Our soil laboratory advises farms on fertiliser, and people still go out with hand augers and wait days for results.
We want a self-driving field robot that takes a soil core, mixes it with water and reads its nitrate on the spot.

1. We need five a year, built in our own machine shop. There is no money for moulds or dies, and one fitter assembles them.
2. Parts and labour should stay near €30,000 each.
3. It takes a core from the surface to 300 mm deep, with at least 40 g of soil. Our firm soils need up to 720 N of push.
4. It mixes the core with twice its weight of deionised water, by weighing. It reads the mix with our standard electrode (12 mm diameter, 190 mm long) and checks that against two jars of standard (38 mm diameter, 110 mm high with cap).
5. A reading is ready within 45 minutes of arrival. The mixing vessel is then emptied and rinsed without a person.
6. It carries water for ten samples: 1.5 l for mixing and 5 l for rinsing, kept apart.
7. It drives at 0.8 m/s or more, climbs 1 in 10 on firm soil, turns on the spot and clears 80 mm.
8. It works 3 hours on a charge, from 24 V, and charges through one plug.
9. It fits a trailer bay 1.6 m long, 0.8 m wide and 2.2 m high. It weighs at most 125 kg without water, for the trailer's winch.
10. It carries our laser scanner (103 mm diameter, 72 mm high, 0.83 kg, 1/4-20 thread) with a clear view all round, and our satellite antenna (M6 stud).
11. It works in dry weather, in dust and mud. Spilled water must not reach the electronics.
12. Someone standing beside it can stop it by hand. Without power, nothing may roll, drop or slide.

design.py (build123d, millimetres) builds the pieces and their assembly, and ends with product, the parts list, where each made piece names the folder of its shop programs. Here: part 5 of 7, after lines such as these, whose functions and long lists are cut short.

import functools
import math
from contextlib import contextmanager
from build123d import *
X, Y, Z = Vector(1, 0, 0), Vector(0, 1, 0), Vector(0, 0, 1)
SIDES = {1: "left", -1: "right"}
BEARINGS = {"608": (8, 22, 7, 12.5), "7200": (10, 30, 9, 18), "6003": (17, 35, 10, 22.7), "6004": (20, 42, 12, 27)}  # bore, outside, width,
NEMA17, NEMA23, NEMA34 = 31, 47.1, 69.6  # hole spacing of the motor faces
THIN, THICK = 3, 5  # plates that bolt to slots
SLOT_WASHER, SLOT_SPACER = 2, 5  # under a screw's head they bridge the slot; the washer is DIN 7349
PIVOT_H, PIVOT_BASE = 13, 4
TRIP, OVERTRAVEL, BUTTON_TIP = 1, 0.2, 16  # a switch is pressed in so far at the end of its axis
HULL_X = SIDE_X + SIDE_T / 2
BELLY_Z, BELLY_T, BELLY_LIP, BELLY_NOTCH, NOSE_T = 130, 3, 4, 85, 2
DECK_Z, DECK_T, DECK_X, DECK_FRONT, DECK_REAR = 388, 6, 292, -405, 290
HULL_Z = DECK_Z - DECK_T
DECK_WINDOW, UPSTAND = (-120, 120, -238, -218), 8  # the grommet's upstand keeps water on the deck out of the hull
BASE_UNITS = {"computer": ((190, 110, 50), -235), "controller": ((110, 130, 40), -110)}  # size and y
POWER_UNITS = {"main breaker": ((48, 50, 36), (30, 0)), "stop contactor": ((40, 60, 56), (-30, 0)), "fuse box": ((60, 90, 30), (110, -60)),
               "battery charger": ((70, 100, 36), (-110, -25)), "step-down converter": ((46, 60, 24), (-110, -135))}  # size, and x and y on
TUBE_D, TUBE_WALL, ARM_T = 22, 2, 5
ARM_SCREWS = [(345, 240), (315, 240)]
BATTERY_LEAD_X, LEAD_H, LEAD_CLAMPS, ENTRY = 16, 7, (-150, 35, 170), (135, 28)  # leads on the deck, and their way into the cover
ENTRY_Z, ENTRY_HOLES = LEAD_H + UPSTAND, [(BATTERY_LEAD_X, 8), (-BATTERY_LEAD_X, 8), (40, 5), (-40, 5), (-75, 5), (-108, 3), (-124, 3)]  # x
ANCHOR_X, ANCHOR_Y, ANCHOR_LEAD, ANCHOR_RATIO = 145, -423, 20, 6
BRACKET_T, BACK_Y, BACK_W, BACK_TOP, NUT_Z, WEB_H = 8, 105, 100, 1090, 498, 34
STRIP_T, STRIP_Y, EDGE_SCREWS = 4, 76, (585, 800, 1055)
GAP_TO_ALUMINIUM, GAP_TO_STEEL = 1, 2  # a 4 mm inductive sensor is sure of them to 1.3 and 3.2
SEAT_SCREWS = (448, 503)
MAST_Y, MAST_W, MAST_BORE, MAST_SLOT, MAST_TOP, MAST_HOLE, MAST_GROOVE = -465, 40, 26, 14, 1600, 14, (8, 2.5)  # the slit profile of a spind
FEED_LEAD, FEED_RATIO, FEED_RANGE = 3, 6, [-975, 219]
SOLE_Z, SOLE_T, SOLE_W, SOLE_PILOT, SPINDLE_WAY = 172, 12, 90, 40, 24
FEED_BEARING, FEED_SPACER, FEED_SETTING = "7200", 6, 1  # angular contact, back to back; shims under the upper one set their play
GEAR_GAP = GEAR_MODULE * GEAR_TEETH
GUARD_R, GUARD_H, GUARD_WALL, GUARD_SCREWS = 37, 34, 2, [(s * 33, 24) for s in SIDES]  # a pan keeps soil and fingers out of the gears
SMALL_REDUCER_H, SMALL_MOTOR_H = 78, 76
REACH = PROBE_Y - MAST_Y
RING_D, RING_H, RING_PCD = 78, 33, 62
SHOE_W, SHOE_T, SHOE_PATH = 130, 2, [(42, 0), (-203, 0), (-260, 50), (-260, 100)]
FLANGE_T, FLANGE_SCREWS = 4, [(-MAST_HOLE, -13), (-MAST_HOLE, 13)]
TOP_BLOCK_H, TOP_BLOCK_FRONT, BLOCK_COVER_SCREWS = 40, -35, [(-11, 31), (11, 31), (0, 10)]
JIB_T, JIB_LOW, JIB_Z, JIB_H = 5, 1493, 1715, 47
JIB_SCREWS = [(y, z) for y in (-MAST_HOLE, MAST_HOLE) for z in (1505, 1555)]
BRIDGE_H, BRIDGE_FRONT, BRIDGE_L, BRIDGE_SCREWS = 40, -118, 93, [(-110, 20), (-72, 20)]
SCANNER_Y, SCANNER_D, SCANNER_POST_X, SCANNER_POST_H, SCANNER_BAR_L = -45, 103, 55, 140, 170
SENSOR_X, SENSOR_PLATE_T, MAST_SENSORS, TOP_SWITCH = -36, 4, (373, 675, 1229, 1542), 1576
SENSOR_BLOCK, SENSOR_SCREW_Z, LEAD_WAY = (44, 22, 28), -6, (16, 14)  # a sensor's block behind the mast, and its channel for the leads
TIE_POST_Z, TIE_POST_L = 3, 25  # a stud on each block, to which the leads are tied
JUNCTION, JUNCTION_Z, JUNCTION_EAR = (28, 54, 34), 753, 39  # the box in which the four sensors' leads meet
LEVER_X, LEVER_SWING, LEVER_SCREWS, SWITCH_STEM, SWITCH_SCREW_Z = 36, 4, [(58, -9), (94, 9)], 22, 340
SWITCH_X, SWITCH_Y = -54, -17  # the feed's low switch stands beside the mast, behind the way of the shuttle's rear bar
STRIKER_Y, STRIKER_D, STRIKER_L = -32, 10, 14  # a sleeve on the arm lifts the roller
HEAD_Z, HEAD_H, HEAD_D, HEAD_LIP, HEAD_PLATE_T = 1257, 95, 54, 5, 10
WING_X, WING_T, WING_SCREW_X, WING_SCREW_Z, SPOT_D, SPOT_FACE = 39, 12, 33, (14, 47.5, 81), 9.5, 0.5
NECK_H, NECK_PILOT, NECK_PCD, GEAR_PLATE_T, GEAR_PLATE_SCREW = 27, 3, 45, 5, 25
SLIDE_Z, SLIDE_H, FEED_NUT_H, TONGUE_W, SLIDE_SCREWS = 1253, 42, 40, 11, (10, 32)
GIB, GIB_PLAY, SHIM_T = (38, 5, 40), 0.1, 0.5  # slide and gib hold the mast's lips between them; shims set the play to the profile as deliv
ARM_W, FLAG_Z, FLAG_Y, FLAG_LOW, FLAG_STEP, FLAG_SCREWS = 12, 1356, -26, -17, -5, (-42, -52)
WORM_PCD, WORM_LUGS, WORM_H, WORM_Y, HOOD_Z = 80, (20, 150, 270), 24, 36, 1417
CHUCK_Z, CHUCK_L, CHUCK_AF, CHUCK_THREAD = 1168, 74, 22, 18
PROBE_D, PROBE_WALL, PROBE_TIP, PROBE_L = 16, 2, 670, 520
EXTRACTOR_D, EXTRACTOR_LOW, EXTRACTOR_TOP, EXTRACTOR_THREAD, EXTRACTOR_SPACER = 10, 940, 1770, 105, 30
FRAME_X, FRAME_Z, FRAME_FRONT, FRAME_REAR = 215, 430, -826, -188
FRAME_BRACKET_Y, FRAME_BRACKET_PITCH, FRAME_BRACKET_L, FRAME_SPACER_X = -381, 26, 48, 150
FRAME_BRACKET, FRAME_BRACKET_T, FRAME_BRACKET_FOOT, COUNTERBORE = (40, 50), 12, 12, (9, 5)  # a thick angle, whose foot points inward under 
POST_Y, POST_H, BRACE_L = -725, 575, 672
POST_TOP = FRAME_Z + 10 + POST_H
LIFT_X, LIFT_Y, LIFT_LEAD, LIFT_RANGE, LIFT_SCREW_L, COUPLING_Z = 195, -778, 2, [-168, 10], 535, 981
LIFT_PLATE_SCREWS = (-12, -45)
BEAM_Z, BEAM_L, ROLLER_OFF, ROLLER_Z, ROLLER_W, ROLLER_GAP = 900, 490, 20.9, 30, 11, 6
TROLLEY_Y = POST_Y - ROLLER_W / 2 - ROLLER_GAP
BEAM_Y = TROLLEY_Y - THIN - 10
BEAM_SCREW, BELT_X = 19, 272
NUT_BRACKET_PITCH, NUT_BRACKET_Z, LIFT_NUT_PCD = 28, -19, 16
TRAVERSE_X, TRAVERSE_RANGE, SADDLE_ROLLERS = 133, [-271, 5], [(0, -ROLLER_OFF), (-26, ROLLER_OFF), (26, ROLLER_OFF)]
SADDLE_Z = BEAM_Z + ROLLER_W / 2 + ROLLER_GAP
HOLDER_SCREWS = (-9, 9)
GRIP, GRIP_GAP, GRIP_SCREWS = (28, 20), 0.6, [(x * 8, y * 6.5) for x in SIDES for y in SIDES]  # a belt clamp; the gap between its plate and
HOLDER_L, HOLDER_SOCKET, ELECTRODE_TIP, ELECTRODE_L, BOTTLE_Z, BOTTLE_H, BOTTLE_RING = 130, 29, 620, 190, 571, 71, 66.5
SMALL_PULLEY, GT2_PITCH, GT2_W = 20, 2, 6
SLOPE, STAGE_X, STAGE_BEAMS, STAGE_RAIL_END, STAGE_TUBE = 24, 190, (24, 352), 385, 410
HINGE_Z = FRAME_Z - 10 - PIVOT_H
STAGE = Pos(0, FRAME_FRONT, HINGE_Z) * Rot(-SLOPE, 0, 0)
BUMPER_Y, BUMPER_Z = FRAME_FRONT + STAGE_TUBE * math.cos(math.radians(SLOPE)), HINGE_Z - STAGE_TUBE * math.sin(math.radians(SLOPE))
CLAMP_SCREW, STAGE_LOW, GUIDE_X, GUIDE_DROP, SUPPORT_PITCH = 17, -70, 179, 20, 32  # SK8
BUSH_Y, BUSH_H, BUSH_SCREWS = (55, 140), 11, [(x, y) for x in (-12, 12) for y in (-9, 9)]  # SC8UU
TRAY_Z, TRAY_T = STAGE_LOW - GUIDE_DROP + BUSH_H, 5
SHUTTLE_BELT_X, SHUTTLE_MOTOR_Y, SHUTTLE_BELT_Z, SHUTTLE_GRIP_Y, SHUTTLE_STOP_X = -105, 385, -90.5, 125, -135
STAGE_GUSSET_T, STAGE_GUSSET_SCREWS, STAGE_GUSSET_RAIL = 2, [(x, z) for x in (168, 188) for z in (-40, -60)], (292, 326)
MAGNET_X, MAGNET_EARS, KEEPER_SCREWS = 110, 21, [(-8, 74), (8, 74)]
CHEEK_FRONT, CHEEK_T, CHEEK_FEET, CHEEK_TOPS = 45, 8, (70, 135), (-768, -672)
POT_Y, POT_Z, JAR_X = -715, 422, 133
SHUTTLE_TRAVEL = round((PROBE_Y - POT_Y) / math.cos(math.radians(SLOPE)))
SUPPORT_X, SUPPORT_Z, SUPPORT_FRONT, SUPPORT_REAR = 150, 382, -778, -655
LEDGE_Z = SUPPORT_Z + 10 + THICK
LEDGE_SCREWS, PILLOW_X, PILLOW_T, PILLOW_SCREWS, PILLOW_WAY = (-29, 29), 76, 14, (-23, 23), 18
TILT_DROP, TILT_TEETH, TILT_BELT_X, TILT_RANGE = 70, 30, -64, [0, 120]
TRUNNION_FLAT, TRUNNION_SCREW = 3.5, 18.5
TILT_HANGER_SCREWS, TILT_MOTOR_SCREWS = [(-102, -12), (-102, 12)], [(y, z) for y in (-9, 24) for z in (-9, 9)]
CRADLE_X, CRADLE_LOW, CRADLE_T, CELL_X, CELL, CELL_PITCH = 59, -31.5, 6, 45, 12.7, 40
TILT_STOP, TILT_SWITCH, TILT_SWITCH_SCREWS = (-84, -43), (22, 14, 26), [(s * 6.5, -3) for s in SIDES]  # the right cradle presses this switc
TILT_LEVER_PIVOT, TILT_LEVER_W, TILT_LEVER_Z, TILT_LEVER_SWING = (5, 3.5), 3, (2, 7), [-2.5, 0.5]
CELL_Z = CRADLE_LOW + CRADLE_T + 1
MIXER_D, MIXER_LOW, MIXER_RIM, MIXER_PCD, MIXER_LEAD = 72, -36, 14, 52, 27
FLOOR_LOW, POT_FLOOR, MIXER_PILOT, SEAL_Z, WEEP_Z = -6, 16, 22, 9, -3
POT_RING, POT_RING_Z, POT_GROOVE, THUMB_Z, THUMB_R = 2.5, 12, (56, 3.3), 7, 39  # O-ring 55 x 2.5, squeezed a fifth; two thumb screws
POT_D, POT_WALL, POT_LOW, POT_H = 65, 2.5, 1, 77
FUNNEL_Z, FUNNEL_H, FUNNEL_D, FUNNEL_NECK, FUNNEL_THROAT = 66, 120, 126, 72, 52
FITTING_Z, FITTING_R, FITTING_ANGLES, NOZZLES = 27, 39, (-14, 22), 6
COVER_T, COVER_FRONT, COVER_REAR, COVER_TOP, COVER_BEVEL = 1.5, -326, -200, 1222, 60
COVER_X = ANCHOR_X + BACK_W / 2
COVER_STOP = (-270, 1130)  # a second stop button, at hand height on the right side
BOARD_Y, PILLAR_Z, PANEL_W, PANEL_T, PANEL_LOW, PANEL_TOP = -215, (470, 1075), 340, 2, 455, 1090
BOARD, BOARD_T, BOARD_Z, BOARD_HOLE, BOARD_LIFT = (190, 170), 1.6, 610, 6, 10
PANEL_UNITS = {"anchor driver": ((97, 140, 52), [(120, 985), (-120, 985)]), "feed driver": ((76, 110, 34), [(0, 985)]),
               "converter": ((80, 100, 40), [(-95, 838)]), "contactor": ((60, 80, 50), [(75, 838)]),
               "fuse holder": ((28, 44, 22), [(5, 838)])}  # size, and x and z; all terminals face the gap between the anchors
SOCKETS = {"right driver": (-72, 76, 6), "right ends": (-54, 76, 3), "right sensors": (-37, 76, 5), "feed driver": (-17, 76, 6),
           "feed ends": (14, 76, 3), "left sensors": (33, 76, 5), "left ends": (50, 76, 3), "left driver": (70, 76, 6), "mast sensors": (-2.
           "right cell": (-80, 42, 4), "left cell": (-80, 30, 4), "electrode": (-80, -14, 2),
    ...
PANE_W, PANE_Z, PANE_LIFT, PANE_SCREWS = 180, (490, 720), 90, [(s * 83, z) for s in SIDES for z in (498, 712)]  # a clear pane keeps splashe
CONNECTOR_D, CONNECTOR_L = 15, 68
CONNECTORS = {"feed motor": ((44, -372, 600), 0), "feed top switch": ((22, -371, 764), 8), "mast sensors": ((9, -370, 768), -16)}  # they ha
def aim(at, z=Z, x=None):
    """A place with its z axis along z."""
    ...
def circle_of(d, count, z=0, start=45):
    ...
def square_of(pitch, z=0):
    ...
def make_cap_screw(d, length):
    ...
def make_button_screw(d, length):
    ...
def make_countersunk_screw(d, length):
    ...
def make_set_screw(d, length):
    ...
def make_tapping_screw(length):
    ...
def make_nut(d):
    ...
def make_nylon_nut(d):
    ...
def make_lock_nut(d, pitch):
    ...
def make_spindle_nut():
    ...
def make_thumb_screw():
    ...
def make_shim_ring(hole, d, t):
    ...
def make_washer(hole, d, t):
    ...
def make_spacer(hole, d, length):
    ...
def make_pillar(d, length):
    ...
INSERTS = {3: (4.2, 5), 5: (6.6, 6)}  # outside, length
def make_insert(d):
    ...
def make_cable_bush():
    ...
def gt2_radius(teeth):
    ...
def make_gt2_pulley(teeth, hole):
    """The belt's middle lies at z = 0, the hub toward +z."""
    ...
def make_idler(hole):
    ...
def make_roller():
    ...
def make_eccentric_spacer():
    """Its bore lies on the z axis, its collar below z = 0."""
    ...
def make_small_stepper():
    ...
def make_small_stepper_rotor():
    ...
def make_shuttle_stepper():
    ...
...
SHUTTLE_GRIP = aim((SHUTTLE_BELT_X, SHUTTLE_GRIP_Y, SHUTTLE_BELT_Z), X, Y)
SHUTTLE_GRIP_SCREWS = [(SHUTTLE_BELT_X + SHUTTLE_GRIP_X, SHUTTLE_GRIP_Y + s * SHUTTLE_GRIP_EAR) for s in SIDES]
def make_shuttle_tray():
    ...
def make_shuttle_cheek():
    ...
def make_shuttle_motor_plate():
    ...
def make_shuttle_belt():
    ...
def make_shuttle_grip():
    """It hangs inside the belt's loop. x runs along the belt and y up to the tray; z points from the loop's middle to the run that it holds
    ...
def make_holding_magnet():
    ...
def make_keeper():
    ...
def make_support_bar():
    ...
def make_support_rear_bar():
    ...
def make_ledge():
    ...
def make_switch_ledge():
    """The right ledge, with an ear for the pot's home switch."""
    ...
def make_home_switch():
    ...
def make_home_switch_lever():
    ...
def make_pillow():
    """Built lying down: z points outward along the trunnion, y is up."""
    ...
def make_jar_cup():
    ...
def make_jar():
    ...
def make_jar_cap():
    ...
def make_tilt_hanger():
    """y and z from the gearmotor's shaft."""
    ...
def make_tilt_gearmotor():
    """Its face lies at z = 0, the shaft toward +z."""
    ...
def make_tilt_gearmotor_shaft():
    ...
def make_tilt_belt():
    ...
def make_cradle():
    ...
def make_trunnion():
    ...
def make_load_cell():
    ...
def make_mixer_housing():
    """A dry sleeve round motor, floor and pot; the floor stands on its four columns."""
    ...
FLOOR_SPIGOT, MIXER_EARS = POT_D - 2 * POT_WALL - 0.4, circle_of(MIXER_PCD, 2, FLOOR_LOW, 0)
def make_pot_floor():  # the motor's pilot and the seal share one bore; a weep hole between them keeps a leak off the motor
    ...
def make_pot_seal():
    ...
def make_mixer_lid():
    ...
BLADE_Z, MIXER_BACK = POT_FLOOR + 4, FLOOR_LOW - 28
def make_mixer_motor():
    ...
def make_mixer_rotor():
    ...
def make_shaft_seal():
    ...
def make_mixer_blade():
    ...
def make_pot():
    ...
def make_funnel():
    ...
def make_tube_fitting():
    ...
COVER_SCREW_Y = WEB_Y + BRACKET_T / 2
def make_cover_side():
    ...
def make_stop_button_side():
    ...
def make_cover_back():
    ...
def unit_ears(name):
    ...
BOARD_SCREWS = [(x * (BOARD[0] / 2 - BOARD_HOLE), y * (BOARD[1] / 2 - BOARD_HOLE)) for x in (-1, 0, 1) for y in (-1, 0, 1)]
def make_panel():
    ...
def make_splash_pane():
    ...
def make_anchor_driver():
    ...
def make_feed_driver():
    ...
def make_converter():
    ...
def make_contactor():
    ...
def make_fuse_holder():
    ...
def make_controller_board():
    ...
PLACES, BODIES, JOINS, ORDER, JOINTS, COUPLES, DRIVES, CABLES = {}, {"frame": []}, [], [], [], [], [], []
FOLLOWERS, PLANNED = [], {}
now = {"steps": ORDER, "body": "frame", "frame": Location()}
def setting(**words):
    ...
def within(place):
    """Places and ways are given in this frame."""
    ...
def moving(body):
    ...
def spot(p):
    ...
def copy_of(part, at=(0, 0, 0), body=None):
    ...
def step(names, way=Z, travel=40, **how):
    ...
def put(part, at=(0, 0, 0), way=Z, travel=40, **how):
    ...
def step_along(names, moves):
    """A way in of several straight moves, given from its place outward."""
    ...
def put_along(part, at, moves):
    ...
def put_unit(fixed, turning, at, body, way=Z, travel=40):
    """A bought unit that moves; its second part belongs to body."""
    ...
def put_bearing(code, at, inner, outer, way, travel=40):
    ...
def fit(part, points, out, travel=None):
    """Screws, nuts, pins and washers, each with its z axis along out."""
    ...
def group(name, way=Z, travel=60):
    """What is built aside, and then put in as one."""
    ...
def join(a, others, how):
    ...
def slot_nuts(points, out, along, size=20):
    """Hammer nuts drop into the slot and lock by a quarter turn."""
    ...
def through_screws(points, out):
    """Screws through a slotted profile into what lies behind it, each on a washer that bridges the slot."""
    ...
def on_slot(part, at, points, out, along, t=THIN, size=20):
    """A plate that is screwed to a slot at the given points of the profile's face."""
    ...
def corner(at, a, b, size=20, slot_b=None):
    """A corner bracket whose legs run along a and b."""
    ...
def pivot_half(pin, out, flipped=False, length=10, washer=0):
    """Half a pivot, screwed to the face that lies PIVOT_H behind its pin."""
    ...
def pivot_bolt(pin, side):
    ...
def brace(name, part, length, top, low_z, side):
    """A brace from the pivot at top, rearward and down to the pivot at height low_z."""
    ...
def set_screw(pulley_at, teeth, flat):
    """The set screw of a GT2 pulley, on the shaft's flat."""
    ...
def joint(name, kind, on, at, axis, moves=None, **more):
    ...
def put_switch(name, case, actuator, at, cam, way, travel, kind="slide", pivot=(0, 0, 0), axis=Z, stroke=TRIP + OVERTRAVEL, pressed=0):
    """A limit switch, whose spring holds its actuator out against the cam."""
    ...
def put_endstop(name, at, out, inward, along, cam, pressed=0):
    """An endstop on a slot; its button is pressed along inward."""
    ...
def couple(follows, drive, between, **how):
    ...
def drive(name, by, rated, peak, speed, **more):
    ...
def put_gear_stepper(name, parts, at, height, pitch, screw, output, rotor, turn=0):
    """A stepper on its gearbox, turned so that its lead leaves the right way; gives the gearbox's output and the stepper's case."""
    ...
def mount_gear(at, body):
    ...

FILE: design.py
def plan_mast():
    joint("feed", "slide", "frame", (0, 0, UPPER_SLIDE_Z), Z, range=FEED_RANGE)
    joint("feed spindle", "hinge", "frame", (0, 0, SOLE_LOW), Z)
    joint("feed gear", "hinge", "frame", (0, GEAR_GAP, SOLE_LOW), Z)
    with group("mast", -Y, 150):
        put(make_mast())
        sole = put(make_sole_plate(), (0, 0, SOLE_LOW), -Z)
        join(sole, put_bearing(FEED_BEARING, (0, 0, SOLE_LOW), "feed spindle", "frame", -Z)[1], "press")
        fit(make_button_screw(5, 25), square_of(2 * MAST_HOLE, SOLE_LOW), -Z)
        with moving("feed"):
            put(make_feed_slide(), (0, 0, SLIDE_Z), Z, 400)
            spindle, nut = step([copy_of(make_feed_spindle(), body="feed spindle"), copy_of(make_feed_nut(), (0, 0, SLIDE_Z + SLIDE_H))], Z, 1500)
            put(make_feed_slide(), (0, 0, UPPER_SLIDE_Z), Z, 400)
        couple("feed spindle", "feed", [spindle, nut], ratio=-360 / FEED_LEAD, unit=True)
        top, seat = put(make_top_block(), (0, 0, MAST_TOP), Z, 60), BLOCK_TOP - BEARINGS[FEED_BEARING][2]
        with moving("feed spindle"):
            fit(make_shim_ring(10, 16, FEED_SETTING), [(0, 0, seat - FEED_SETTING)], Z, 45)
        join(top, put_bearing(FEED_BEARING, (0, 0, seat), "feed spindle", "frame", Z, 45)[1], "press")
        fit(make_cap_screw(5, 50), square_of(2 * MAST_HOLE, BLOCK_TOP), Z)
        with moving("feed spindle"):
            fit(make_spacer(10.1, 16, FEED_SPACER), [(0, 0, BLOCK_TOP)], Z, 25)
            fit(make_spindle_nut(), [(0, 0, BLOCK_TOP + FEED_SPACER)], Z)  # it stands above the screws' heads, where a socket reaches it
        parts = make_feed_gearbox(), make_feed_gearbox_output(), make_feed_gearbox_input(), make_feed_stepper(), make_feed_stepper_rotor()
        _, motor = put_gear_stepper("feed", parts, Pos(0, GEAR_GAP, SOLE_Z) * Rot(0, 0, -90), SMALL_REDUCER_H, NEMA23, 5, "feed gear", "feed rotor")
        gears = mount_gear(Location(), "feed spindle"), mount_gear(Pos(0, GEAR_GAP) * Rot(0, 0, -90), "feed gear")
        couple("feed gear", "feed spindle", [gears[1], gears[0]], ratio=-1)
        drive("feed", motor, 720, 4000, 3)  # 10.8 N m on a lead of 3, at a fifth's efficiency
        put(make_gear_guard(), (0, 0, SOLE_LOW), -Z)  # the gears are greased before it goes on
        fit(make_button_screw(4, 40), [(x, y, SOLE_LOW - GUARD_H) for x, y in GUARD_SCREWS], -Z)
        put(make_guide_ring(), (0, REACH, SOLE_LOW), -Z)
        with within(Pos(0, REACH)):
            fit(make_cap_screw(5, 20), circle_of(RING_PCD, 4, SOLE_Z), Z)
            put(make_ground_plate(), (0, 0, SOLE_LOW - RING_H), -Z)
            fit(make_button_screw(5, 10), circle_of(RING_PCD, 4, SOLE_LOW - RING_H - SHOE_T, 0), -Z)
        put(make_block_cover(), (0, TOP_BLOCK_FRONT, MAST_TOP), -Y)
        fit(make_cap_screw(4, 10), [(x, TOP_BLOCK_FRONT - THIN, MAST_TOP + z) for x, z in BLOCK_COVER_SCREWS], -Y)
        for s in SIDES:
            put(make_jib_plate(), (s * (MAST_H + JIB_T / 2), 0, 0), X * s)
            fit(make_button_screw(5, 12), [(s * (MAST_H + JIB_T), y, z) for y, z in JIB_SCREWS], X * s)
        put(make_bridge(), (0, 0, JIB_Z), Z, 60)
        for s in SIDES:
            fit(make_button_screw(5, 12), [(s * (MAST_H + JIB_T), y, JIB_Z + z) for y, z in BRIDGE_SCREWS], X * s)
        for z in MAST_SENSORS:
            w, depth, _ = SENSOR_BLOCK
            with group(f"mast sensor {z}", Y, 70):
                post = Vector(w / 2, MAST_H + depth / 2, z + TIE_POST_Z)
                join(put(make_sensor_block(), (0, MAST_H, z)), fit(make_insert(5), [post], X), "press")  # the knurled insert is melted in
                fit(make_set_screw(5, TIE_POST_L), [post + X * (TIE_POST_L - INSERTS[5][1])], X)
                fit(make_inductive_sensor(), [(SENSOR_X, FLAG_Y + GAP_TO_STEEL, z)], Y)
                fit(make_lock_nut(12, 1), [(SENSOR_X, MAST_H, z)], -Y, 50)
                fit(make_lock_nut(12, 1), [(SENSOR_X, MAST_H + SENSOR_PLATE_T, z)], Y, 25)
            fit(make_cap_screw(5, 30), [(s * MAST_HOLE, MAST_H + depth, z + SENSOR_SCREW_Z) for s in SIDES], Y)
        put(make_junction_box(), aim((MAST_HOLE, MAST_H, JUNCTION_Z), Y, X), Y)
        fit(make_button_screw(5, 10), [(MAST_HOLE, MAST_H + THIN, JUNCTION_Z + s * JUNCTION_EAR) for s in SIDES], Y)
        put(make_switch_plate(), (0, MAST_H, TOP_SWITCH), X, 140)
        fit(make_button_screw(5, 12), [(s * MAST_HOLE, MAST_H + SENSOR_PLATE_T, TOP_SWITCH) for s in SIDES], Y)
        put_switch("feed top switch", make_lever_switch(), make_switch_lever(), Pos(0, 0, TOP_SWITCH), f"Spacer 4.2x{STRIKER_D}x{STRIKER_L}-1", -Y, 40, "hinge", (LEVER_X, 0, 0), Y, LEVER_SWING)
        fit(make_cap_screw(4, 30), [(x, -6, TOP_SWITCH + z) for x, z in LEVER_SCREWS], -Y)
        put(make_switch_bracket(), way=-X)
        fit(make_button_screw(5, 10), [(-MAST_H - THIN, s * MAST_HOLE, SWITCH_SCREW_Z) for s in SIDES], -X)
        crown = Vector(SWITCH_X, SWITCH_Y, LOW_SWITCH)
        put_switch("feed low switch", make_end_switch(), make_roller_plunger(), aim(crown, -Z, Y), "Sensor flag-1", -Z, 30)
        fit(make_lock_nut(12, 1), [crown + Z * (THIN - SWITCH_STEM)], Z, 19.5)
        plan_head()
        plan_scanner()
    for z in SEAT_SCREWS:  # they go down between the anchors
        step_along([copy_of(make_cap_screw(5, 16), aim((s * MAST_HOLE, MAST_H + BRACKET_T, z), Y)) for s in SIDES], [Y * 60, Z * 850])
    for s, side in SIDES.items():
        with group(side + " bumper", X * s):  # TIG
            tube = put(make_bumper_tube(), aim((s * (MAST_H + FLANGE_T), BUMPER_Y - MAST_Y, BUMPER_Z), X * s))
            flange = put(make_bumper_flange(), (s * (MAST_H + FLANGE_T / 2), 0, BUMPER_Z), -X * s)
            arm = put(make_front_bumper_arm(), Pos(s * HULL_X + (s + 1) * ARM_T / 2, -MAST_Y) * Rot(0, 0, 180), X * s, 140)
            join(tube, [flange, arm], "weld")
        fit(make_button_screw(5, 10), [(s * (MAST_H + FLANGE_T), y, BUMPER_Z + z) for y, z in FLANGE_SCREWS], X * s)
        fit(make_button_screw(6, 12), [(s * (HULL_X + ARM_T), -y - MAST_Y, z) for y, z in ARM_SCREWS], X * s)

def plan_head():
    with moving("feed"):
        fit(make_shim_ring(6, 12, SHIM_T), [(0, -SLIDE_TONGUE, z) for z in ARM_SCREW_Z], -Y)
        step([copy_of(make_slide_gib(), (0, GIB_Y, z)) for z in (SLIDE_Z, UPPER_SLIDE_Z)], -Y)
        put(make_head_arm(), way=-Y)
        fit(make_spacer(4.2, STRIKER_D, STRIKER_L), [(ARM_W / 2, STRIKER_Y, STRIKER_Z)], X)
        fit(make_cap_screw(4, 25), [(ARM_W / 2 + STRIKER_L, STRIKER_Y, STRIKER_Z)], X)
        put(make_sensor_flag(), (0, 0, FLAG_Z), -X, 50)
        fit(make_button_screw(4, 10), [(-ARM_W / 2 - 2, y, FLAG_Z) for y in FLAG_SCREWS], -X)
        with within(Pos(0, REACH)):
            face = HEAD_D / 2
            joint("probe", "hinge", "feed", (0, 0, HEAD_TOP), Z)
            put(make_head_plate(), (0, face, 0), -Y)
            fit(make_countersunk_screw(6, 60), [(0, face, z) for z in ARM_SCREW_Z], -Y)
            with group("probe spindle", -Y, 60):
                with moving("probe"):
                    spindle = put(make_probe_spindle())
                rings = [put_bearing("6003", (0, 0, z), "probe", "feed", way, 80) for z, way in zip(SPINDLE_BEARINGS, (-Z, Z))]
                housing = put(make_head_housing(), (0, 0, HEAD_Z), -Z, 130)
                join(spindle, [ring[0] for ring in rings], "press")
                join(housing, [ring[1] for ring in rings], "press")
                put(make_head_neck(), (0, 0, HEAD_TOP), Z, 70)
            fit(make_cap_screw(5, 20), [(x, face - WING_T + SPOT_FACE, z) for x, z in WING_SCREWS], -Y)
            put(make_gear_plate(), (0, 0, WORM_Z))
            fit(make_countersunk_screw(4, 40), circle_of(NECK_PCD, 4, WORM_Z), Z)
            fit(make_countersunk_screw(5, 16), [(s * GEAR_PLATE_SCREW, face + HEAD_PLATE_T / 2, WORM_Z) for s in SIDES], Z)
            drive("probe", put_unit(make_spin_gearmotor(), make_spin_worm_wheel(), (0, 0, WORM_Z), "probe"), 3, 9, 360)
            hood = put(make_spin_hood(), (0, 0, WORM_Z))
            fit(make_button_screw(4, 40), [(x, y, HOOD_Z) for x, y in WORM_SCREWS], Z)
            join(hood, put(make_rod_funnel(), (0, 0, HOOD_Z)), "glue")
            with moving("probe"):
                put(make_lock_nut(16, 1.5), (0, 0, CHUCK_Z + CHUCK_L), -Z)
    with within(Pos(0, REACH)):
        put(make_spacer(10.5, 14, EXTRACTOR_SPACER), (0, 0, JIB_Z - EXTRACTOR_SPACER), -Y)
        put(make_nut(10), aim((0, 0, JIB_Z - EXTRACTOR_SPACER), -Z), -Y)
        put(make_extractor(), way=Z, travel=860)
        fit(make_nut(10), [(0, 0, JIB_Z + BRIDGE_H)], Z, 25)
        put(make_extractor_tip(), (0, 0, EXTRACTOR_LOW), -Z)
        with moving("probe"), group("probe tube", -Z, 380):
            join(put(make_probe_chuck(), (0, 0, CHUCK_Z)), put(make_probe(), Pos(0, 0, PROBE_TIP) * Rot(0, 0, -90), -Z), "weld")  # TIG
            put(make_probe_tip(), (0, 0, PROBE_TIP), -Z)


def plan_scanner():
    top = JIB_Z + SCANNER_POST_H + THICK
    with within(Pos(0, SCANNER_Y)):
        with group("scanner mount", Z, 60):
            put(make_scanner_post(), aim((SCANNER_POST_X, 0, JIB_Z), Z, Y))
            put(make_scanner_post(), aim((-SCANNER_POST_X, 0, JIB_Z), Z, Y))
            put(make_scanner_plate(), (0, 0, top))
            fit(make_countersunk_screw(5, 16), [(x, y, top) for x, y in SCANNER_SCREWS], Z)
            step([copy_of(make_scanner(), (0, 0, top)), copy_of(make_scanner_window(), (0, 0, top))])
            fit(make_tripod_screw(), [(0, 0, top - THICK)], -Z)
        put(make_scanner_bar(), aim((-SCANNER_BAR_L / 2, 0, JIB_Z - 10), X, Y), X, 180)
        through_screws([(k * SCANNER_POST_X, y * 10, JIB_Z - 20) for k in (-1, 0, 1) for y in SIDES], -Z)


def put_small_stepper(at, body, way, screws=True, braked=False):
    """The face lies at the origin of at, the body along its z."""
    parts = (make_shuttle_stepper(), make_shuttle_stepper_rotor()) if braked else (make_small_stepper(), make_small_stepper_rotor())
    motor = put_unit(*parts, at, body, way)
    with within(at):
        joint(body, "hinge", now["body"], (0, 0, 0), Z)
        if screws:
            fit(make_cap_screw(3, 8), square_of(NEMA17, -THIN), -Z)
    return motor


def plan_front_frame():
    with group("front frame", Z, 1650):
        put(make_cross_bar(), aim((-CROSS_L / 2, FRAME_FRONT, FRAME_Z), X))
        put(make_frame_rear_bar(), aim((-CROSS_L / 2, FRAME_REAR, FRAME_Z), X))
        for s in SIDES:
            x = s * FRAME_X
            put(make_frame_rail(), aim((x, FRAME_FRONT - 10, FRAME_Z), Y), X * s)
            through_screws([(x + s * 10, y, FRAME_Z) for y in (FRAME_FRONT, FRAME_REAR)], X * s)
            put(make_gantry_post(), (x, POST_Y, FRAME_TOP))
            through_screws([(x, POST_Y, FRAME_Z - 10)], -Z)
            for y in SIDES:
                corner((x, POST_Y + y * 10, FRAME_TOP), Y * y, Z)
        put(make_cross_bar(), aim((-CROSS_L / 2, POST_Y, POST_TOP - 10), X))
        for s, side in SIDES.items():
            x = s * FRAME_X
            through_screws([(x + s * 10, POST_Y, POST_TOP - 10)], X * s)
            corner((x - s * 10, POST_Y, POST_TOP - 20), -X * s, -Z)
            pin, low = Vector(x, POST_Y + 10 + PIVOT_H, POST_TOP - 10), FRAME_TOP + PIVOT_H
            foot = pin.Y + math.sqrt((BRACE_L + 2 * PIVOT_H) ** 2 - (pin.Z - low) ** 2)
            for at, out, along in ((pin, Y, Z), (Vector(x, foot, low), Z, Y)):
                slot_nuts([at - out * PIVOT_H], out, along)
                pivot_half(at, out)
            brace(side + " brace", make_gantry_brace(), BRACE_L, pin, low, s)
            at = Pos(x + s * 10, FRAME_BRACKET_Y, DECK_Z) * Rot(0, 0, 90 - 90 * s)
            slot_nuts([(x + s * 10, y, FRAME_Z) for _, y in FRAME_BRACKET_SCREWS], X * s, Y)
            put(make_frame_bracket(), at, X * s)
            fit(make_cap_screw(5, 12), [(x + s * (10 + FRAME_BRACKET_T - COUNTERBORE[1]), y, FRAME_Z) for _, y in FRAME_BRACKET_SCREWS], X * s)
            slot_nuts([(s * STAGE_X, FRAME_FRONT, FRAME_Z - 10)], -Z, X)
            pivot_half((s * STAGE_X, FRAME_FRONT, HINGE_Z), -Z)
        plan_gantry()
    for s in SIDES:
        pivot_bolt((s * STAGE_X, FRAME_FRONT, HINGE_Z), s)
    fit(make_button_screw(5, 16), [(s * x, y, HULL_Z) for s in SIDES for x, y in FRAME_BRACKET_SCREWS], -Z)
    step([copy_of(make_spacer(5.3, 14, FRAME_Z - 10 - DECK_Z), (s * FRAME_SPACER_X, FRAME_REAR, DECK_Z)) for s in SIDES], Y)
    fit(make_washer(5.3, 15, SLOT_WASHER), [(s * FRAME_SPACER_X, FRAME_REAR, FRAME_TOP) for s in SIDES], Z)
    fit(make_cap_screw(5, 60), [(s * FRAME_SPACER_X, FRAME_REAR, FRAME_TOP + SLOT_WASHER) for s in SIDES], Z)


def mount_roller(at, out, moves, eccentric=None):
    """A V-wheel on its spacer, behind a plate whose outer face lies at at; eccentric: where the collar of an adjusting spacer stands off."""
    if eccentric:
        put(make_eccentric_spacer(), aim(at - out * THIN, -out, eccentric), -out, 10)
    put_along(make_roller(), aim(at - out * (THIN + ROLLER_GAP + ROLLER_W / 2), out), moves)
    if not eccentric:
        put_along(make_spacer(5.1, 9, ROLLER_GAP), aim(at - out * THIN, -out), moves)
    fit(make_button_screw(5, 30), [at], out)
    fit(make_nylon_nut(5), [at - out * (THIN + ROLLER_GAP + ROLLER_W)], -out)


def plan_gantry():
    joint("lift", "slide", "frame", (0, POST_Y, BEAM_Z), Z, range=LIFT_RANGE)  # the low switch stops the electrode 3 mm above the mixer's shaft
    joint("traverse", "slide", "lift", (TRAVERSE_X, BEAM_Y, BEAM_Z), X, range=TRAVERSE_RANGE)
    front = TROLLEY_Y - THIN
    with moving("lift"):
        with group("lift beam", -Y, 60):
            put(make_lift_beam(), aim((-BEAM_L / 2, BEAM_Y, BEAM_Z), X))
            for s, plate in zip(SIDES, (make_idler_trolley(), make_motor_trolley())):
                on_slot(plate, (s * FRAME_X, TROLLEY_Y, BEAM_Z), [(s * FRAME_X + x * BEAM_SCREW, front, BEAM_Z) for x in SIDES], Y, X)
                on_slot(make_nut_bracket(), (s * LIFT_X, BEAM_Y - 10, BEAM_Z), [(s * LIFT_X + x * NUT_BRACKET_PITCH / 2, BEAM_Y - 10, BEAM_Z) for x in SIDES], -Y, X)
            for end, limit in zip((-1, 1), TRAVERSE_RANGE):
                stop = (TRAVERSE_X + limit + end * (38 + BUTTON_TIP - TRIP), BEAM_Y, BEAM_Z + 10)
                put_endstop(f"traverse {SIDES[end]} switch", stop, Z, X * end, X, "Saddle-1")
            motor = put_small_stepper(aim((-BELT_X, TROLLEY_Y, BEAM_Z), Y, X), "traverse pulley", Y, screws=False)
            fit(make_cap_screw(3, 8), [(-BELT_X - NEMA17 / 2, front, BEAM_Z + z * IDLER_Z) for z in SIDES], -Y)
            idlers = [Vector(s * IDLER_X, BEAM_Y, BEAM_Z + z * IDLER_Z) for s in SIDES for z in SIDES]
            fit(make_spacer(3.2, 6, 5.5), [p + Y * 10 for p in idlers], -Y)
            fit(make_idler(3.1), idlers, -Y)
            fit(make_spacer(3.2, 6, 3), [p - Y * 4.5 for p in idlers], -Y)
            fit(make_cap_screw(3, 25), [p - Y * 7.5 for p in idlers], -Y)
            fit(make_nylon_nut(3), [p + Y * (10 + THIN) for p in idlers[:2]], Y)
            with moving("traverse pulley"):
                at = aim((-BELT_X, BEAM_Y, BEAM_Z), -Y, X)
                pulley = put(make_gt2_pulley(SMALL_PULLEY, 5), at, -Y)
                set_screw(at, SMALL_PULLEY, 2)
            with moving("traverse"), within(Pos(TRAVERSE_X, BEAM_Y, SADDLE_Z)):
                with group("saddle"):
                    join(put(make_saddle()), fit(make_cable_bush(), [(0, HOLDER_Y, THIN)], Z), "press")
                    holder = put(make_electrode_holder(), (0, HOLDER_Y, 0), -Z)
                    join(holder, fit(make_insert(3), [(0, HOLDER_Y + 11.8, 12 - HOLDER_L)], Y), "press")  # the knurled insert is melted in
                    fit(make_tapping_screw(13), [(x, HOLDER_Y, THIN) for x in HOLDER_SCREWS], Z)
                    put(make_electrode(), (0, HOLDER_Y, ELECTRODE_TIP - SADDLE_Z), -Z)
                    fit(make_set_screw(3, 6), [(0, HOLDER_Y + 12, 12 - HOLDER_L)], Y)
                for x, y in SADDLE_ROLLERS:
                    mount_roller(Vector(x, y, THIN), Z, [Y * math.copysign(30, y)], X if y < 0 else None)
                grip = put(make_traverse_grip(), (0, 0, THIN))
            belt = put(make_traverse_belt(), aim((0, BEAM_Y, BEAM_Z), -Y, X), in_place="wound")
            with moving("traverse"), within(Pos(TRAVERSE_X, BEAM_Y, SADDLE_Z + THIN + GRIP_LANDS + GRIP_GAP)):
                put(make_belt_clamp())
                fit(make_cap_screw(3, 14), [(x, y, THIN) for x, y in GRIP_SCREWS], Z)
        couple("traverse pulley", "traverse", [pulley, grip], ratio=360 / (SMALL_PULLEY * GT2_PITCH), belt=belt)  # an open belt whose ends meet in the grip pulls the saddle
        drive("traverse", motor, 45, 60, 60)
        for s in SIDES:
            for x, z in TROLLEY_ROLLERS:
                moves = [Vector(x, 0, z) * 2] if s * x > 0 else [X * x, Y * 120]
                mount_roller(Vector(s * FRAME_X + x, front, BEAM_Z + z), -Y, moves, Z if s * x > 0 else None)
    for name, end, limit in zip(("low", "top"), (-1, 1), LIFT_RANGE):
        stop = (-FRAME_X, POST_Y - 10, BEAM_Z + limit + end * (40 + BUTTON_TIP - TRIP))
        put_endstop(f"lift {name} switch", stop, -Y, Z * end, Z, "Motor trolley-1")
    for s, side in SIDES.items():
        body = side + " lift screw"
        with within(Pos(s * LIFT_X, LIFT_Y)):
            on_slot(make_lift_motor_plate(), Pos(0, 0, POST_TOP + THIN / 2) * Rot(0, 90 - 90 * s, 0), [(s * x, POST_Y - LIFT_Y, POST_TOP) for x in LIFT_PLATE_SCREWS], Z, X)
            motor = put_small_stepper(Pos(0, 0, POST_TOP + THIN), body, Z)
            with moving(body):
                put(make_lift_coupling(), (0, 0, COUPLING_Z), -Z, 20)
                fit(make_set_screw(3, 6), [(8, 0, COUPLING_Z + 20.5)], X)
                screw, nut = step_along([copy_of(make_lift_screw(), (0, 0, COUPLING_Z + 12)), copy_of(make_lift_nut(), (0, 0, BEAM_Z + NUT_BRACKET_Z), "lift")], [-Z * 130, -X * s * 40, -Z * 490])
                fit(make_set_screw(3, 5), [(9, 0, COUPLING_Z + 4.5)], X)
            with moving("lift"):
                fit(make_cap_screw(3, 8), [(x * LIFT_NUT_PCD / 2, 0, BEAM_Z + NUT_BRACKET_Z - 3.5) for x in SIDES], -Z)
        couple(body, "lift", [screw, nut], ratio=-360 / LIFT_LEAD, unit=True)
    drive("lift", motor, 100, 200, 10)
    with moving("bottle"), group("bottle", -Z, 55):
        put(make_storage_bottle(), (TRAVERSE_X, POT_Y, BOTTLE_Z))
        put(make_bottle_seal(), (TRAVERSE_X, POT_Y, BOTTLE_Z + BOTTLE_RING), Z, 15)
    joint("bottle", "slide", "traverse", (TRAVERSE_X, POT_Y, ELECTRODE_TIP), -Z, range=[0, BOTTLE_Z], loose=True, after={"shuttle": SHUTTLE_TRAVEL}, holds_by=["Bottle seal-1", "Electrode-1"])


def plan_stage():
    front, rear = STAGE_BEAMS
    with within(STAGE):
        joint("shuttle", "slide", "frame", (0, BUSH_Y[0], GUIDE_Z), Y, range=[0, SHUTTLE_TRAVEL])
        with group("stage", -Y, 25):
            clamps = []
            for y in STAGE_BEAMS:
                put(make_stage_beam(), aim((-STAGE_W / 2, y, STAGE_LOW + 30), X, Z))
            for s in SIDES:
                x = s * STAGE_X
                slot_nuts([(x, rear, -10)], Z, X)
                put(make_stage_rail(), aim((x, PIVOT_H, 0), Y))
                fit(make_spacer(5.3, 14, SLOT_SPACER), [(x, rear, 10)], Z)
                fit(make_button_screw(5, 30), [(x, rear, 10 + SLOT_SPACER)], Z)
                corner((x, front + 10, -10), Y, -Z, slot_b=X)
                on_beam, on_rail = [(s * u, rear - 10, z) for u, z in STAGE_GUSSET_SCREWS], [(x + s * 10, y, 0) for y in STAGE_GUSSET_RAIL]
                slot_nuts(on_beam, -Y, X)
                slot_nuts(on_rail, X * s, Y)
                put(make_stage_gusset(SIDES[s].capitalize()), way=X * s - Y)
                for points, out in ((on_beam, -Y), (on_rail, X * s)):
                    fit(make_cap_screw(5, 8), [Vector(p) + out * STAGE_GUSSET_T for p in points], out)
                pivot_half((x, 0, 0), -Y, True, 16)
                clamps.append(put(make_clamp_body(), (x, STAGE_TUBE, 0), Y))
                fit(make_button_screw(5, 16), [(x, STAGE_RAIL_END + 6, 0)], Y)
                for y in STAGE_BEAMS:
                    on_slot(make_shaft_support(), (s * GUIDE_X, y, STAGE_LOW), [(s * GUIDE_X + k * SUPPORT_PITCH / 2, y, STAGE_LOW) for k in SIDES], -Z, X, THICK)
            at = Vector(MAGNET_X, front + 10, STAGE_LOW + 10)
            on_slot(make_holding_magnet(), aim(at, Y, X), [at + X * k * MAGNET_EARS for k in SIDES], Y, X)
            put_endstop("shuttle switch", (SHUTTLE_STOP_X, front, STAGE_LOW), -Z, -Y, X, "Shuttle tray-1", pressed=TRIP)
            with within(Pos(SHUTTLE_BELT_X, 0)):
                on_slot(make_shuttle_motor_plate(), (0, SHUTTLE_MOTOR_Y, STAGE_LOW), [(k * SUPPORT_PITCH / 2, rear, STAGE_LOW) for k in SIDES], -Z, X)
                motor = put_small_stepper(Pos(0, SHUTTLE_MOTOR_Y, STAGE_LOW) * Rot(0, 0, -90), "shuttle pulley", Z, braked=True)
                with moving("shuttle pulley"):
                    at = Pos(0, SHUTTLE_MOTOR_Y, SHUTTLE_BELT_Z) * Rot(0, 0, -90)
                    pulley = put(make_gt2_pulley(SMALL_PULLEY, 5), at, -Z)
                    set_screw(at, SMALL_PULLEY, 2)
                slot_nuts([(0, front, STAGE_LOW)], -Z, X)
                fit(make_spacer(5.1, 10, STAGE_LOW - SHUTTLE_BELT_Z - 4.5), [(0, front, STAGE_LOW)], -Z)
                fit(make_idler(5.1), [(0, front, SHUTTLE_BELT_Z)], -Z)
                fit(make_button_screw(5, 30), [(0, front, SHUTTLE_BELT_Z - 4.5)], -Z)
            with moving("shuttle"), group("shuttle", Y * 0.1 - Z, 10):
                grip = plan_shuttle()
            for s in SIDES:
                end = BUSH_Y[1] + 15 + SHUTTLE_TRAVEL
                put(make_shaft_collar(), aim((s * GUIDE_X, end, GUIDE_Z), Y, -Z), -Z)
                guide = put(make_guide_rod(), aim((s * GUIDE_X, (front + rear) / 2, GUIDE_Z), Y), -Y, 360)
                fit(make_cap_screw(4, 16), [(s * GUIDE_X + 9, y, STAGE_LOW - 28.5) for y in STAGE_BEAMS], X)
                fit(make_set_screw(4, 5), [(s * GUIDE_X, end + 4, GUIDE_Z - 9)], -Z)
                join(guide, [f"Shaft support-{k + 1 - s}" for k in (1, 2)], "clamp")
            belt = put(make_shuttle_belt(), Pos(SHUTTLE_BELT_X, 0, SHUTTLE_BELT_Z) * Rot(0, 0, 90), in_place="wound")
            with moving("shuttle"), within(SHUTTLE_GRIP * Pos(0, 0, gt2_radius(SMALL_PULLEY) + GRIP_GAP)):
                put(make_belt_clamp())
                fit(make_tapping_screw(9.5), [(x, y, THIN) for x, y in GRIP_SCREWS], Z)
        couple("shuttle pulley", "shuttle", [pulley, grip], ratio=360 / (SMALL_PULLEY * GT2_PITCH), belt=belt)  # an open belt whose ends meet in the grip pulls the shuttle
        drive("shuttle", motor, 45, 60, 30, brake=True)  # without power the brake holds 39 N against the slope's 13
        for s, clamp, tube in zip(SIDES, clamps, ("Bumper tube-1", "Bumper tube-2")):
            put_along(make_clamp_cap(), (s * STAGE_X, STAGE_TUBE, 0), [Y * 13, -Z * 40, X * s * 30, -Z * 80])
            fit(make_cap_screw(4, 16), [(s * STAGE_X, STAGE_TUBE + 8, k * CLAMP_SCREW) for k in SIDES], Y)
            join(tube, clamp, "clamp")


def plan_shuttle():
    put(make_shuttle_tray(), (0, 0, TRAY_Z))
    step([copy_of(make_bushing_block(), (s * GUIDE_X, y, GUIDE_Z)) for s in SIDES for y in BUSH_Y], -Z)
    fit(make_button_screw(4, 12), [(x, y, TRAY_TOP) for x, y in TRAY_SCREWS], Z)
    put(make_keeper(), (MAGNET_X, 0, TRAY_TOP))
    fit(make_button_screw(4, 14), [(MAGNET_X + x, y, TRAY_TOP + THIN) for x, y in KEEPER_SCREWS], Z)
    fit(make_nylon_nut(4), [(MAGNET_X + x, y, TRAY_Z) for x, y in KEEPER_SCREWS], -Z)
    grip = put(make_shuttle_grip(), SHUTTLE_GRIP, -Z)
    fit(make_tapping_screw(16), [(x, y, TRAY_TOP) for x, y in SHUTTLE_GRIP_SCREWS], Z)
    with setting(frame=Location()):
        step([copy_of(make_shuttle_cheek(), (s * SUPPORT_X, 0, 0)) for s in SIDES])
    fit(make_button_screw(4, 16), [(s * SUPPORT_X, y, TRAY_Z) for s in SIDES for y in CHEEK_FEET], -Z)
    with setting(frame=Location()):
        with group("support"):
            put(make_support_rear_bar(), aim((10 - SUPPORT_X, SUPPORT_REAR, SUPPORT_Z), X))
            for s, ledge in zip(SIDES, (make_ledge(), make_switch_ledge())):
                put(make_support_bar(), aim((s * SUPPORT_X, SUPPORT_FRONT, SUPPORT_Z), Y), X * s)
                through_screws([(s * (SUPPORT_X + 10), SUPPORT_REAR, SUPPORT_Z)], X * s)
                on_slot(ledge, (0, POT_Y, LEDGE_Z), [(s * SUPPORT_X, POT_Y + y, SUPPORT_Z + 10) for y in LEDGE_SCREWS], Z, Y, THICK)
                put(make_jar_cup(), (s * JAR_X, POT_Y, LEDGE_Z))
                fit(make_countersunk_screw(4, 8), [(s * JAR_X, POT_Y, LEDGE_Z + 4)], Z)
            with within(Pos(0, POT_Y, POT_Z - TILT_DROP)):
                put(make_tilt_hanger(), way=-Z)
                fit(make_button_screw(4, 8), [(x, y, LEDGE_Z - THICK - THIN - POT_Z + TILT_DROP) for x, y in TILT_HANGER_SCREWS], -Z)
                face = -PILLOW_X - 1
                motor = put_unit(make_tilt_gearmotor(), make_tilt_gearmotor_shaft(), aim((face - THIN, 0, 0), X, Y), "tilt pulley", -X, 30)
                fit(make_button_screw(3, 8), [(face, y, z) for y, z in TILT_MOTOR_SCREWS], X)
                joint("tilt pulley", "hinge", "shuttle", (face, 0, 0), X)
                with moving("tilt pulley"):
                    at = aim((TILT_BELT_X, 0, 0), -X, Y)
                    lower = put(make_gt2_pulley(TILT_TEETH, 6), at, X)
                    set_screw(at, TILT_TEETH, 2.5)
        seats = [Vector(s * SUPPORT_X, y, SUPPORT_Z + 10) for s in SIDES for y in CHEEK_TOPS]
        washer = 1.6  # DIN 7349, thick enough to bridge the slot
        fit(make_washer(4.3, 12, washer), seats, Z)
        fit(make_cap_screw(4, 30), [seat + Z * washer for seat in seats], Z)
    PLANNED.update(tilt_motor=motor, tilt_pulley=lower)
    return grip

def plan_pot():
    joint("tilt", "hinge", "shuttle", (0, 0, 0), X, range=TILT_RANGE, after={"shuttle": SHUTTLE_TRAVEL}, holds_by=PLANNED["tilt_motor"])  # the worm locks itself
    joint("mixer", "hinge", "tilt", (0, 0, 0), Z)
    with group("pot", Z, 120), moving("tilt"):
        housing = put(make_mixer_housing())
        for s in SIDES:
            join(housing, fit(make_insert(3), [(0, s * THUMB_R, THUMB_Z)], Y * s), "press")  # the knurled insert is melted in
        with group("mixer drive", Z, 70):
            join(put(make_pot_floor()), put(make_shaft_seal(), (0, 0, SEAL_Z), -Z), "press")
            put(make_pot_seal(), (0, 0, POT_RING_Z), Z, 15)
            drive("mixer", put_unit(make_mixer_motor(), make_mixer_rotor(), (0, 0, 0), "mixer", -Z), 0.13, 0.4, 9000)
            fit(make_cap_screw(3, 10), [(x, y, z - THIN) for x, y, z in MIXER_EARS], -Z)
            with moving("mixer"):
                put(make_mixer_blade(), (0, 0, BLADE_Z))
                fit(make_nylon_nut(3), [(0, 0, BLADE_Z + 1.5)], Z)
        join(put(make_mixer_lid(), (0, 0, MIXER_LOW), -Z), fit(make_cable_bush(), [(0, MIXER_LEAD, MIXER_LOW - 2)], -Z), "press")
        fit(make_cap_screw(3, 40), circle_of(MIXER_PCD, 4, MIXER_LOW - 2), -Z)
        for s in SIDES:
            put(make_load_cell(), (s * CELL_X, 0, CELL_Z), -Z)
            fit(make_button_screw(5, 16), [(s * CELL_X, -CELL_PITCH / 2, CELL_Z + CELL + 8)], Z)
            fit(make_washer(5.3, 10, 1), [(s * CELL_X, CELL_PITCH / 2, CELL_Z)], -Z)
            cradle = put(make_cradle(), Rot(0, 0, 90 + 90 * s), X * s)
            fit(make_button_screw(5, 16), [(s * CELL_X, CELL_PITCH / 2, CRADLE_LOW)], -Z)
            trunnion, = fit(make_trunnion(), [(s * (CRADLE_X - CRADLE_T), 0, 0)], X * s)
            if s > 0:
                fit(make_spacer(8.1, 12, PILLOW_X - CRADLE_X), [(CRADLE_X, 0, 0)], X, 35)
            else:
                at = aim((TILT_BELT_X, 0, 0), -X, Y)
                upper = put(make_gt2_pulley(TILT_TEETH, 8), at, -X)
                set_screw(at, TILT_TEETH, TRUNNION_FLAT)
                fit(make_washer(8.1, 12, 1), [(1 - PILLOW_X, 0, 0)], -X, 15)
            at = aim((s * PILLOW_X, 0, 0), X * s, Y * s)
            inner, ring = put_bearing("608", at, "tilt", "shuttle", X * s)
            join(trunnion, [cradle, inner], "press")
            with moving("shuttle"):
                join(put(make_pillow(), at, X * s), ring, "press")
        pot, funnel = put(make_pot(), (0, 0, POT_LOW)), put(make_funnel(), (0, 0, FUNNEL_Z))
        join(pot, funnel, "glue")  # epoxy, watertight; the two lift off the floor for cleaning
        for s in SIDES:
            fit(make_thumb_screw(), [(0, s * (POT_D / 2 + 8), THUMB_Z)], Y * s)
        for angle in FITTING_ANGLES:
            way = Vector(*circle_of(2, 1, start=angle)[0])
            mouth = [way * FITTING_R + Z * (FUNNEL_Z + FITTING_Z)]
            join(funnel, fit(make_insert(5), mouth, way), "press")  # the knurled insert is melted in
            fit(make_tube_fitting(), mouth, way)
            PLANNED.setdefault("dosing", {"in": spot(mouth[0] + way * 15), "out": spot(mouth[0] - way * (FITTING_R - FUNNEL_THROAT / 2 - 1))})
    with moving("shuttle"):
        fit(make_cap_screw(4, 12), [(s * (PILLOW_X + PILLOW_T / 2), y, LEDGE_Z - POT_Z + 8) for s in SIDES for y in PILLOW_SCREWS], Z, 60)
        belt = put(make_tilt_belt(), aim((TILT_BELT_X, 0, 0), X, -Z), in_place="wound")
        home = Vector(*TILT_STOP, LEDGE_Z - POT_Z)
        _, lever = put_unit(make_home_switch(), make_home_switch_lever(), home, "tilt switch", -Y, 20)
        joint("tilt switch", "hinge", "shuttle", home + Vector(*TILT_LEVER_PIVOT, TILT_LEVER_Z[1]), -Z, range=TILT_LEVER_SWING)
        FOLLOWERS.append({"joint": "tilt switch", "between": [lever, cradle], "toward": -1})
        fit(make_button_screw(3, 30), [home + Vector(x, y, TILT_SWITCH[2]) for x, y in TILT_SWITCH_SCREWS], Z)
        for s, side in SIDES.items():
            at = (s * JAR_X, 0, LEDGE_Z - POT_Z + 4)
            join(put(make_jar(), at), f"Jar cup-{(3 - s) // 2}", "rests")
            with moving(side + " cap"):
                put(make_jar_cap(), at, Z, 30)
            joint(side + " cap", "slide", "shuttle", at, Z, range=[0, 30], loose=True, after={"shuttle": SHUTTLE_TRAVEL // 2})  # a push-on cap, taken off by hand to calibrate
    couple("tilt pulley", "tilt", [PLANNED["tilt_pulley"], upper], belt=belt)
    drive("tilt", PLANNED["tilt_motor"], 0.6, 1.2, 60)  # its bridge limits the motor to what the belt bears


def plan_electrics():
    parts = make_anchor_driver(), make_feed_driver(), make_converter(), make_contactor(), make_fuse_holder()
    with group("panel", Y, 100):
        put(make_panel(), (0, BOARD_Y, 0))
        for (name, (_, places)), part in zip(PANEL_UNITS.items(), parts):
            step([copy_of(part, aim((x, BOARD_Y, z), -Y, -X if x < 0 else X)) for x, z in places], -Y)
            fit(make_button_screw(4, 10), [(x, BOARD_Y - THIN, z) for x, z in unit_ears(name)], -Y)
            fit(make_nylon_nut(4), [(x, BOARD_Y + PANEL_T, z) for x, z in unit_ears(name)], Y)
        with within(aim((0, BOARD_Y, BOARD_Z), -Y, X)):
            fit(make_pillar(3, BOARD_LIFT), BOARD_SCREWS, Z)
            fit(make_button_screw(3, 6), [(x, y, -PANEL_T) for x, y in BOARD_SCREWS], -Z)
            put(make_controller_board(), (0, 0, BOARD_LIFT))
            fit(make_button_screw(3, 6), [(x, y, BOARD_LIFT + BOARD_T) for x, y in BOARD_SCREWS], Z)
        fit(make_pillar(4, PANE_LIFT), [(x, BOARD_Y, z) for x, z in PANE_SCREWS], -Y, 20)
        fit(make_button_screw(4, 10), [(x, BOARD_Y + PANEL_T, z) for x, z in PANE_SCREWS], Y)
        put(make_splash_pane(), (0, BOARD_Y - PANE_LIFT, 0), -Y)
        fit(make_button_screw(4, 10), [(x, BOARD_Y - PANE_LIFT - THIN, z) for x, z in PANE_SCREWS], -Y)
    fit(make_button_screw(5, 12), [(s * ANCHOR_X, BOARD_Y + PANEL_T, z) for s in SIDES for z in PILLAR_Z], Y)


def plan_connectors():
    for name, (top, lean) in CONNECTORS.items():
        with moving(name + " connector"):
            put(make_line_connector(), Pos(top) * Rot(0, 180 - lean, 0), Z, 700)
        joint(name + " connector", "hinge", "frame", top, Z.rotate(Axis.Y, -lean), slack=True)  # only its leads hold it, and it twists with them


def plan_cover():
    with group("cover", Z, 850):  # TIG, ground flush
        back = put(make_cover_back())
        join(back, [put(part, (s * (COVER_X + COVER_T / 2), 0, 0), X * s) for s, part in zip(SIDES, (make_cover_side(), make_stop_button_side()))], "weld")
        fit(make_stop_button(), [(-COVER_X - COVER_T, *COVER_STOP)], -X)
        fit(make_lock_nut(22, 1), [(-COVER_X, *COVER_STOP)], X, 35)
    for s in SIDES:
        fit(make_button_screw(4, 10), [(s * (COVER_X + COVER_T), COVER_SCREW_Y, z) for z in EDGE_SCREWS], X * s)


# ---------------------------------------------------------------- Leads and tubes

RED, DARK, BLUE = "#a3222a rubber", "black rubber", "#2f74d0 plastic"
LANE_Y, GATE_Z, UNDER_DECK, ON_DECK, PLUG_Y = -295, 452, 350, DECK_Z + LEAD_H, BOARD_Y - BOARD_LIFT - BOARD_T
WINDOW_Y, ENTRY_LEVEL = (DECK_WINDOW[2] + DECK_WINDOW[3]) / 2, DECK_Z + ENTRY_Z


def via(*points, body="frame"):
    return [(body, Vector(p)) for p in points]


def port(copy, at, way, length=22):
    """Where a lead leaves a copy, in the piece's coordinates, and the point at which it may first bend."""
    label, number = copy.rsplit("-", 1)
    place = PLACES[label][int(number) - 1]
    return via(*[(place * Pos(Vector(at) + way * k)).position for k in (0, length)], body=next(body for body in BODIES if copy in BODIES[body]))


def plug(name, shift=0):
    """From a socket of the board out to the free lane in front of it."""
    x, z, _ = SOCKETS[name]
    return via((x + shift, PLUG_Y, BOARD_Z + z), (x + shift, PLUG_Y - 45, BOARD_Z + z))


def terminal(name, dz, number=1):
    (w, _, h), places = PANEL_UNITS[name]
    return port(f"{name.capitalize()}-{number}", (9 - w / 2, -dz if places[number - 1][0] < 0 else dz, h + 6), Z, -LANE_Y + BOARD_Y - h - 6)


def base_port(copy, name, x, y, length=30):
    return port(copy, (x, y, BASE_UNITS[name][0][2]), Z, length)


def power_port(name, y, top):
    """From a terminal of a unit on the belly plate up to the height top."""
    w, _, h = POWER_UNITS[name][0]
    return port(f"{name.capitalize()}-1", (9 - w / 2, y, h + 6), Z, top - BELLY_Z - h - 6)


def connector(name):
    """Where the leads leave a line connector, at its upper and at its lower end."""
    copy = f"Line connector-{list(CONNECTORS).index(name) + 1}"
    return port(copy, (0, 0, 0), -Z, 30), port(copy, (0, 0, CONNECTOR_L), Z, 30)


def window(x, top=430):
    """From under the deck up into the cover."""
    return via((x, WINDOW_Y + 30, UNDER_DECK), (x, WINDOW_Y, UNDER_DECK), (x, WINDOW_Y, top))


def gate(x, y=-470, z=GATE_Z):
    """From the cover forward between the anchors."""
    return via((x, LANE_Y, z), (x, y, z))


def over_pane(x, z):
    """From the height z between the anchors over the pane into the cover."""
    return via((x, -320, z), (x, -320, PANE_Z[1] + 14), (x, LANE_Y + 10, PANE_Z[1] + 14))


def under_pane(x):
    """In a drip loop from between the anchors under the pane, and up behind it."""
    return via((x, -360, 560), (x, -345, PANE_Z[0] - 16), (x, LANE_Y, PANE_Z[0] - 16), (x, LANE_Y, 650))


def lead(d, finish, *stretches, r=0):
    """A lead along straight stretches, bent to r or to four diameters at least."""
    stops = [stop for stretch in stretches for stop in stretch]
    stops = [b for a, b in zip([None, *stops], stops) if a is None or (a[1] - b[1]).length > 1]
    legs = [b[1] - a[1] for a, b in zip(stops, stops[1:])]
    room = [leg.length * (0.49 if 0 < k < len(legs) - 1 else 0.95) for k, leg in enumerate(legs)]
    through = [(*stops[0], legs[0])]
    for k, (body, p) in enumerate(stops[1:-1]):
        a, b = legs[k].normalized(), legs[k + 1].normalized()
        back = min(max(r, 4 * d) * math.tan(math.radians(a.get_angle(b)) / 2), room[k], room[k + 1])
        through += [(body, p - a * back, a), (body, p + b * back, b)] if back > 1 else [(body, p, a + b)]
    through.append((*stops[-1], legs[-1]))
    CABLES.append({"d": d, "finish": finish, "through": [[body, [round(v, 1) for v in p], [round(v, 3) for v in way.normalized()]] for body, p, way in through]})
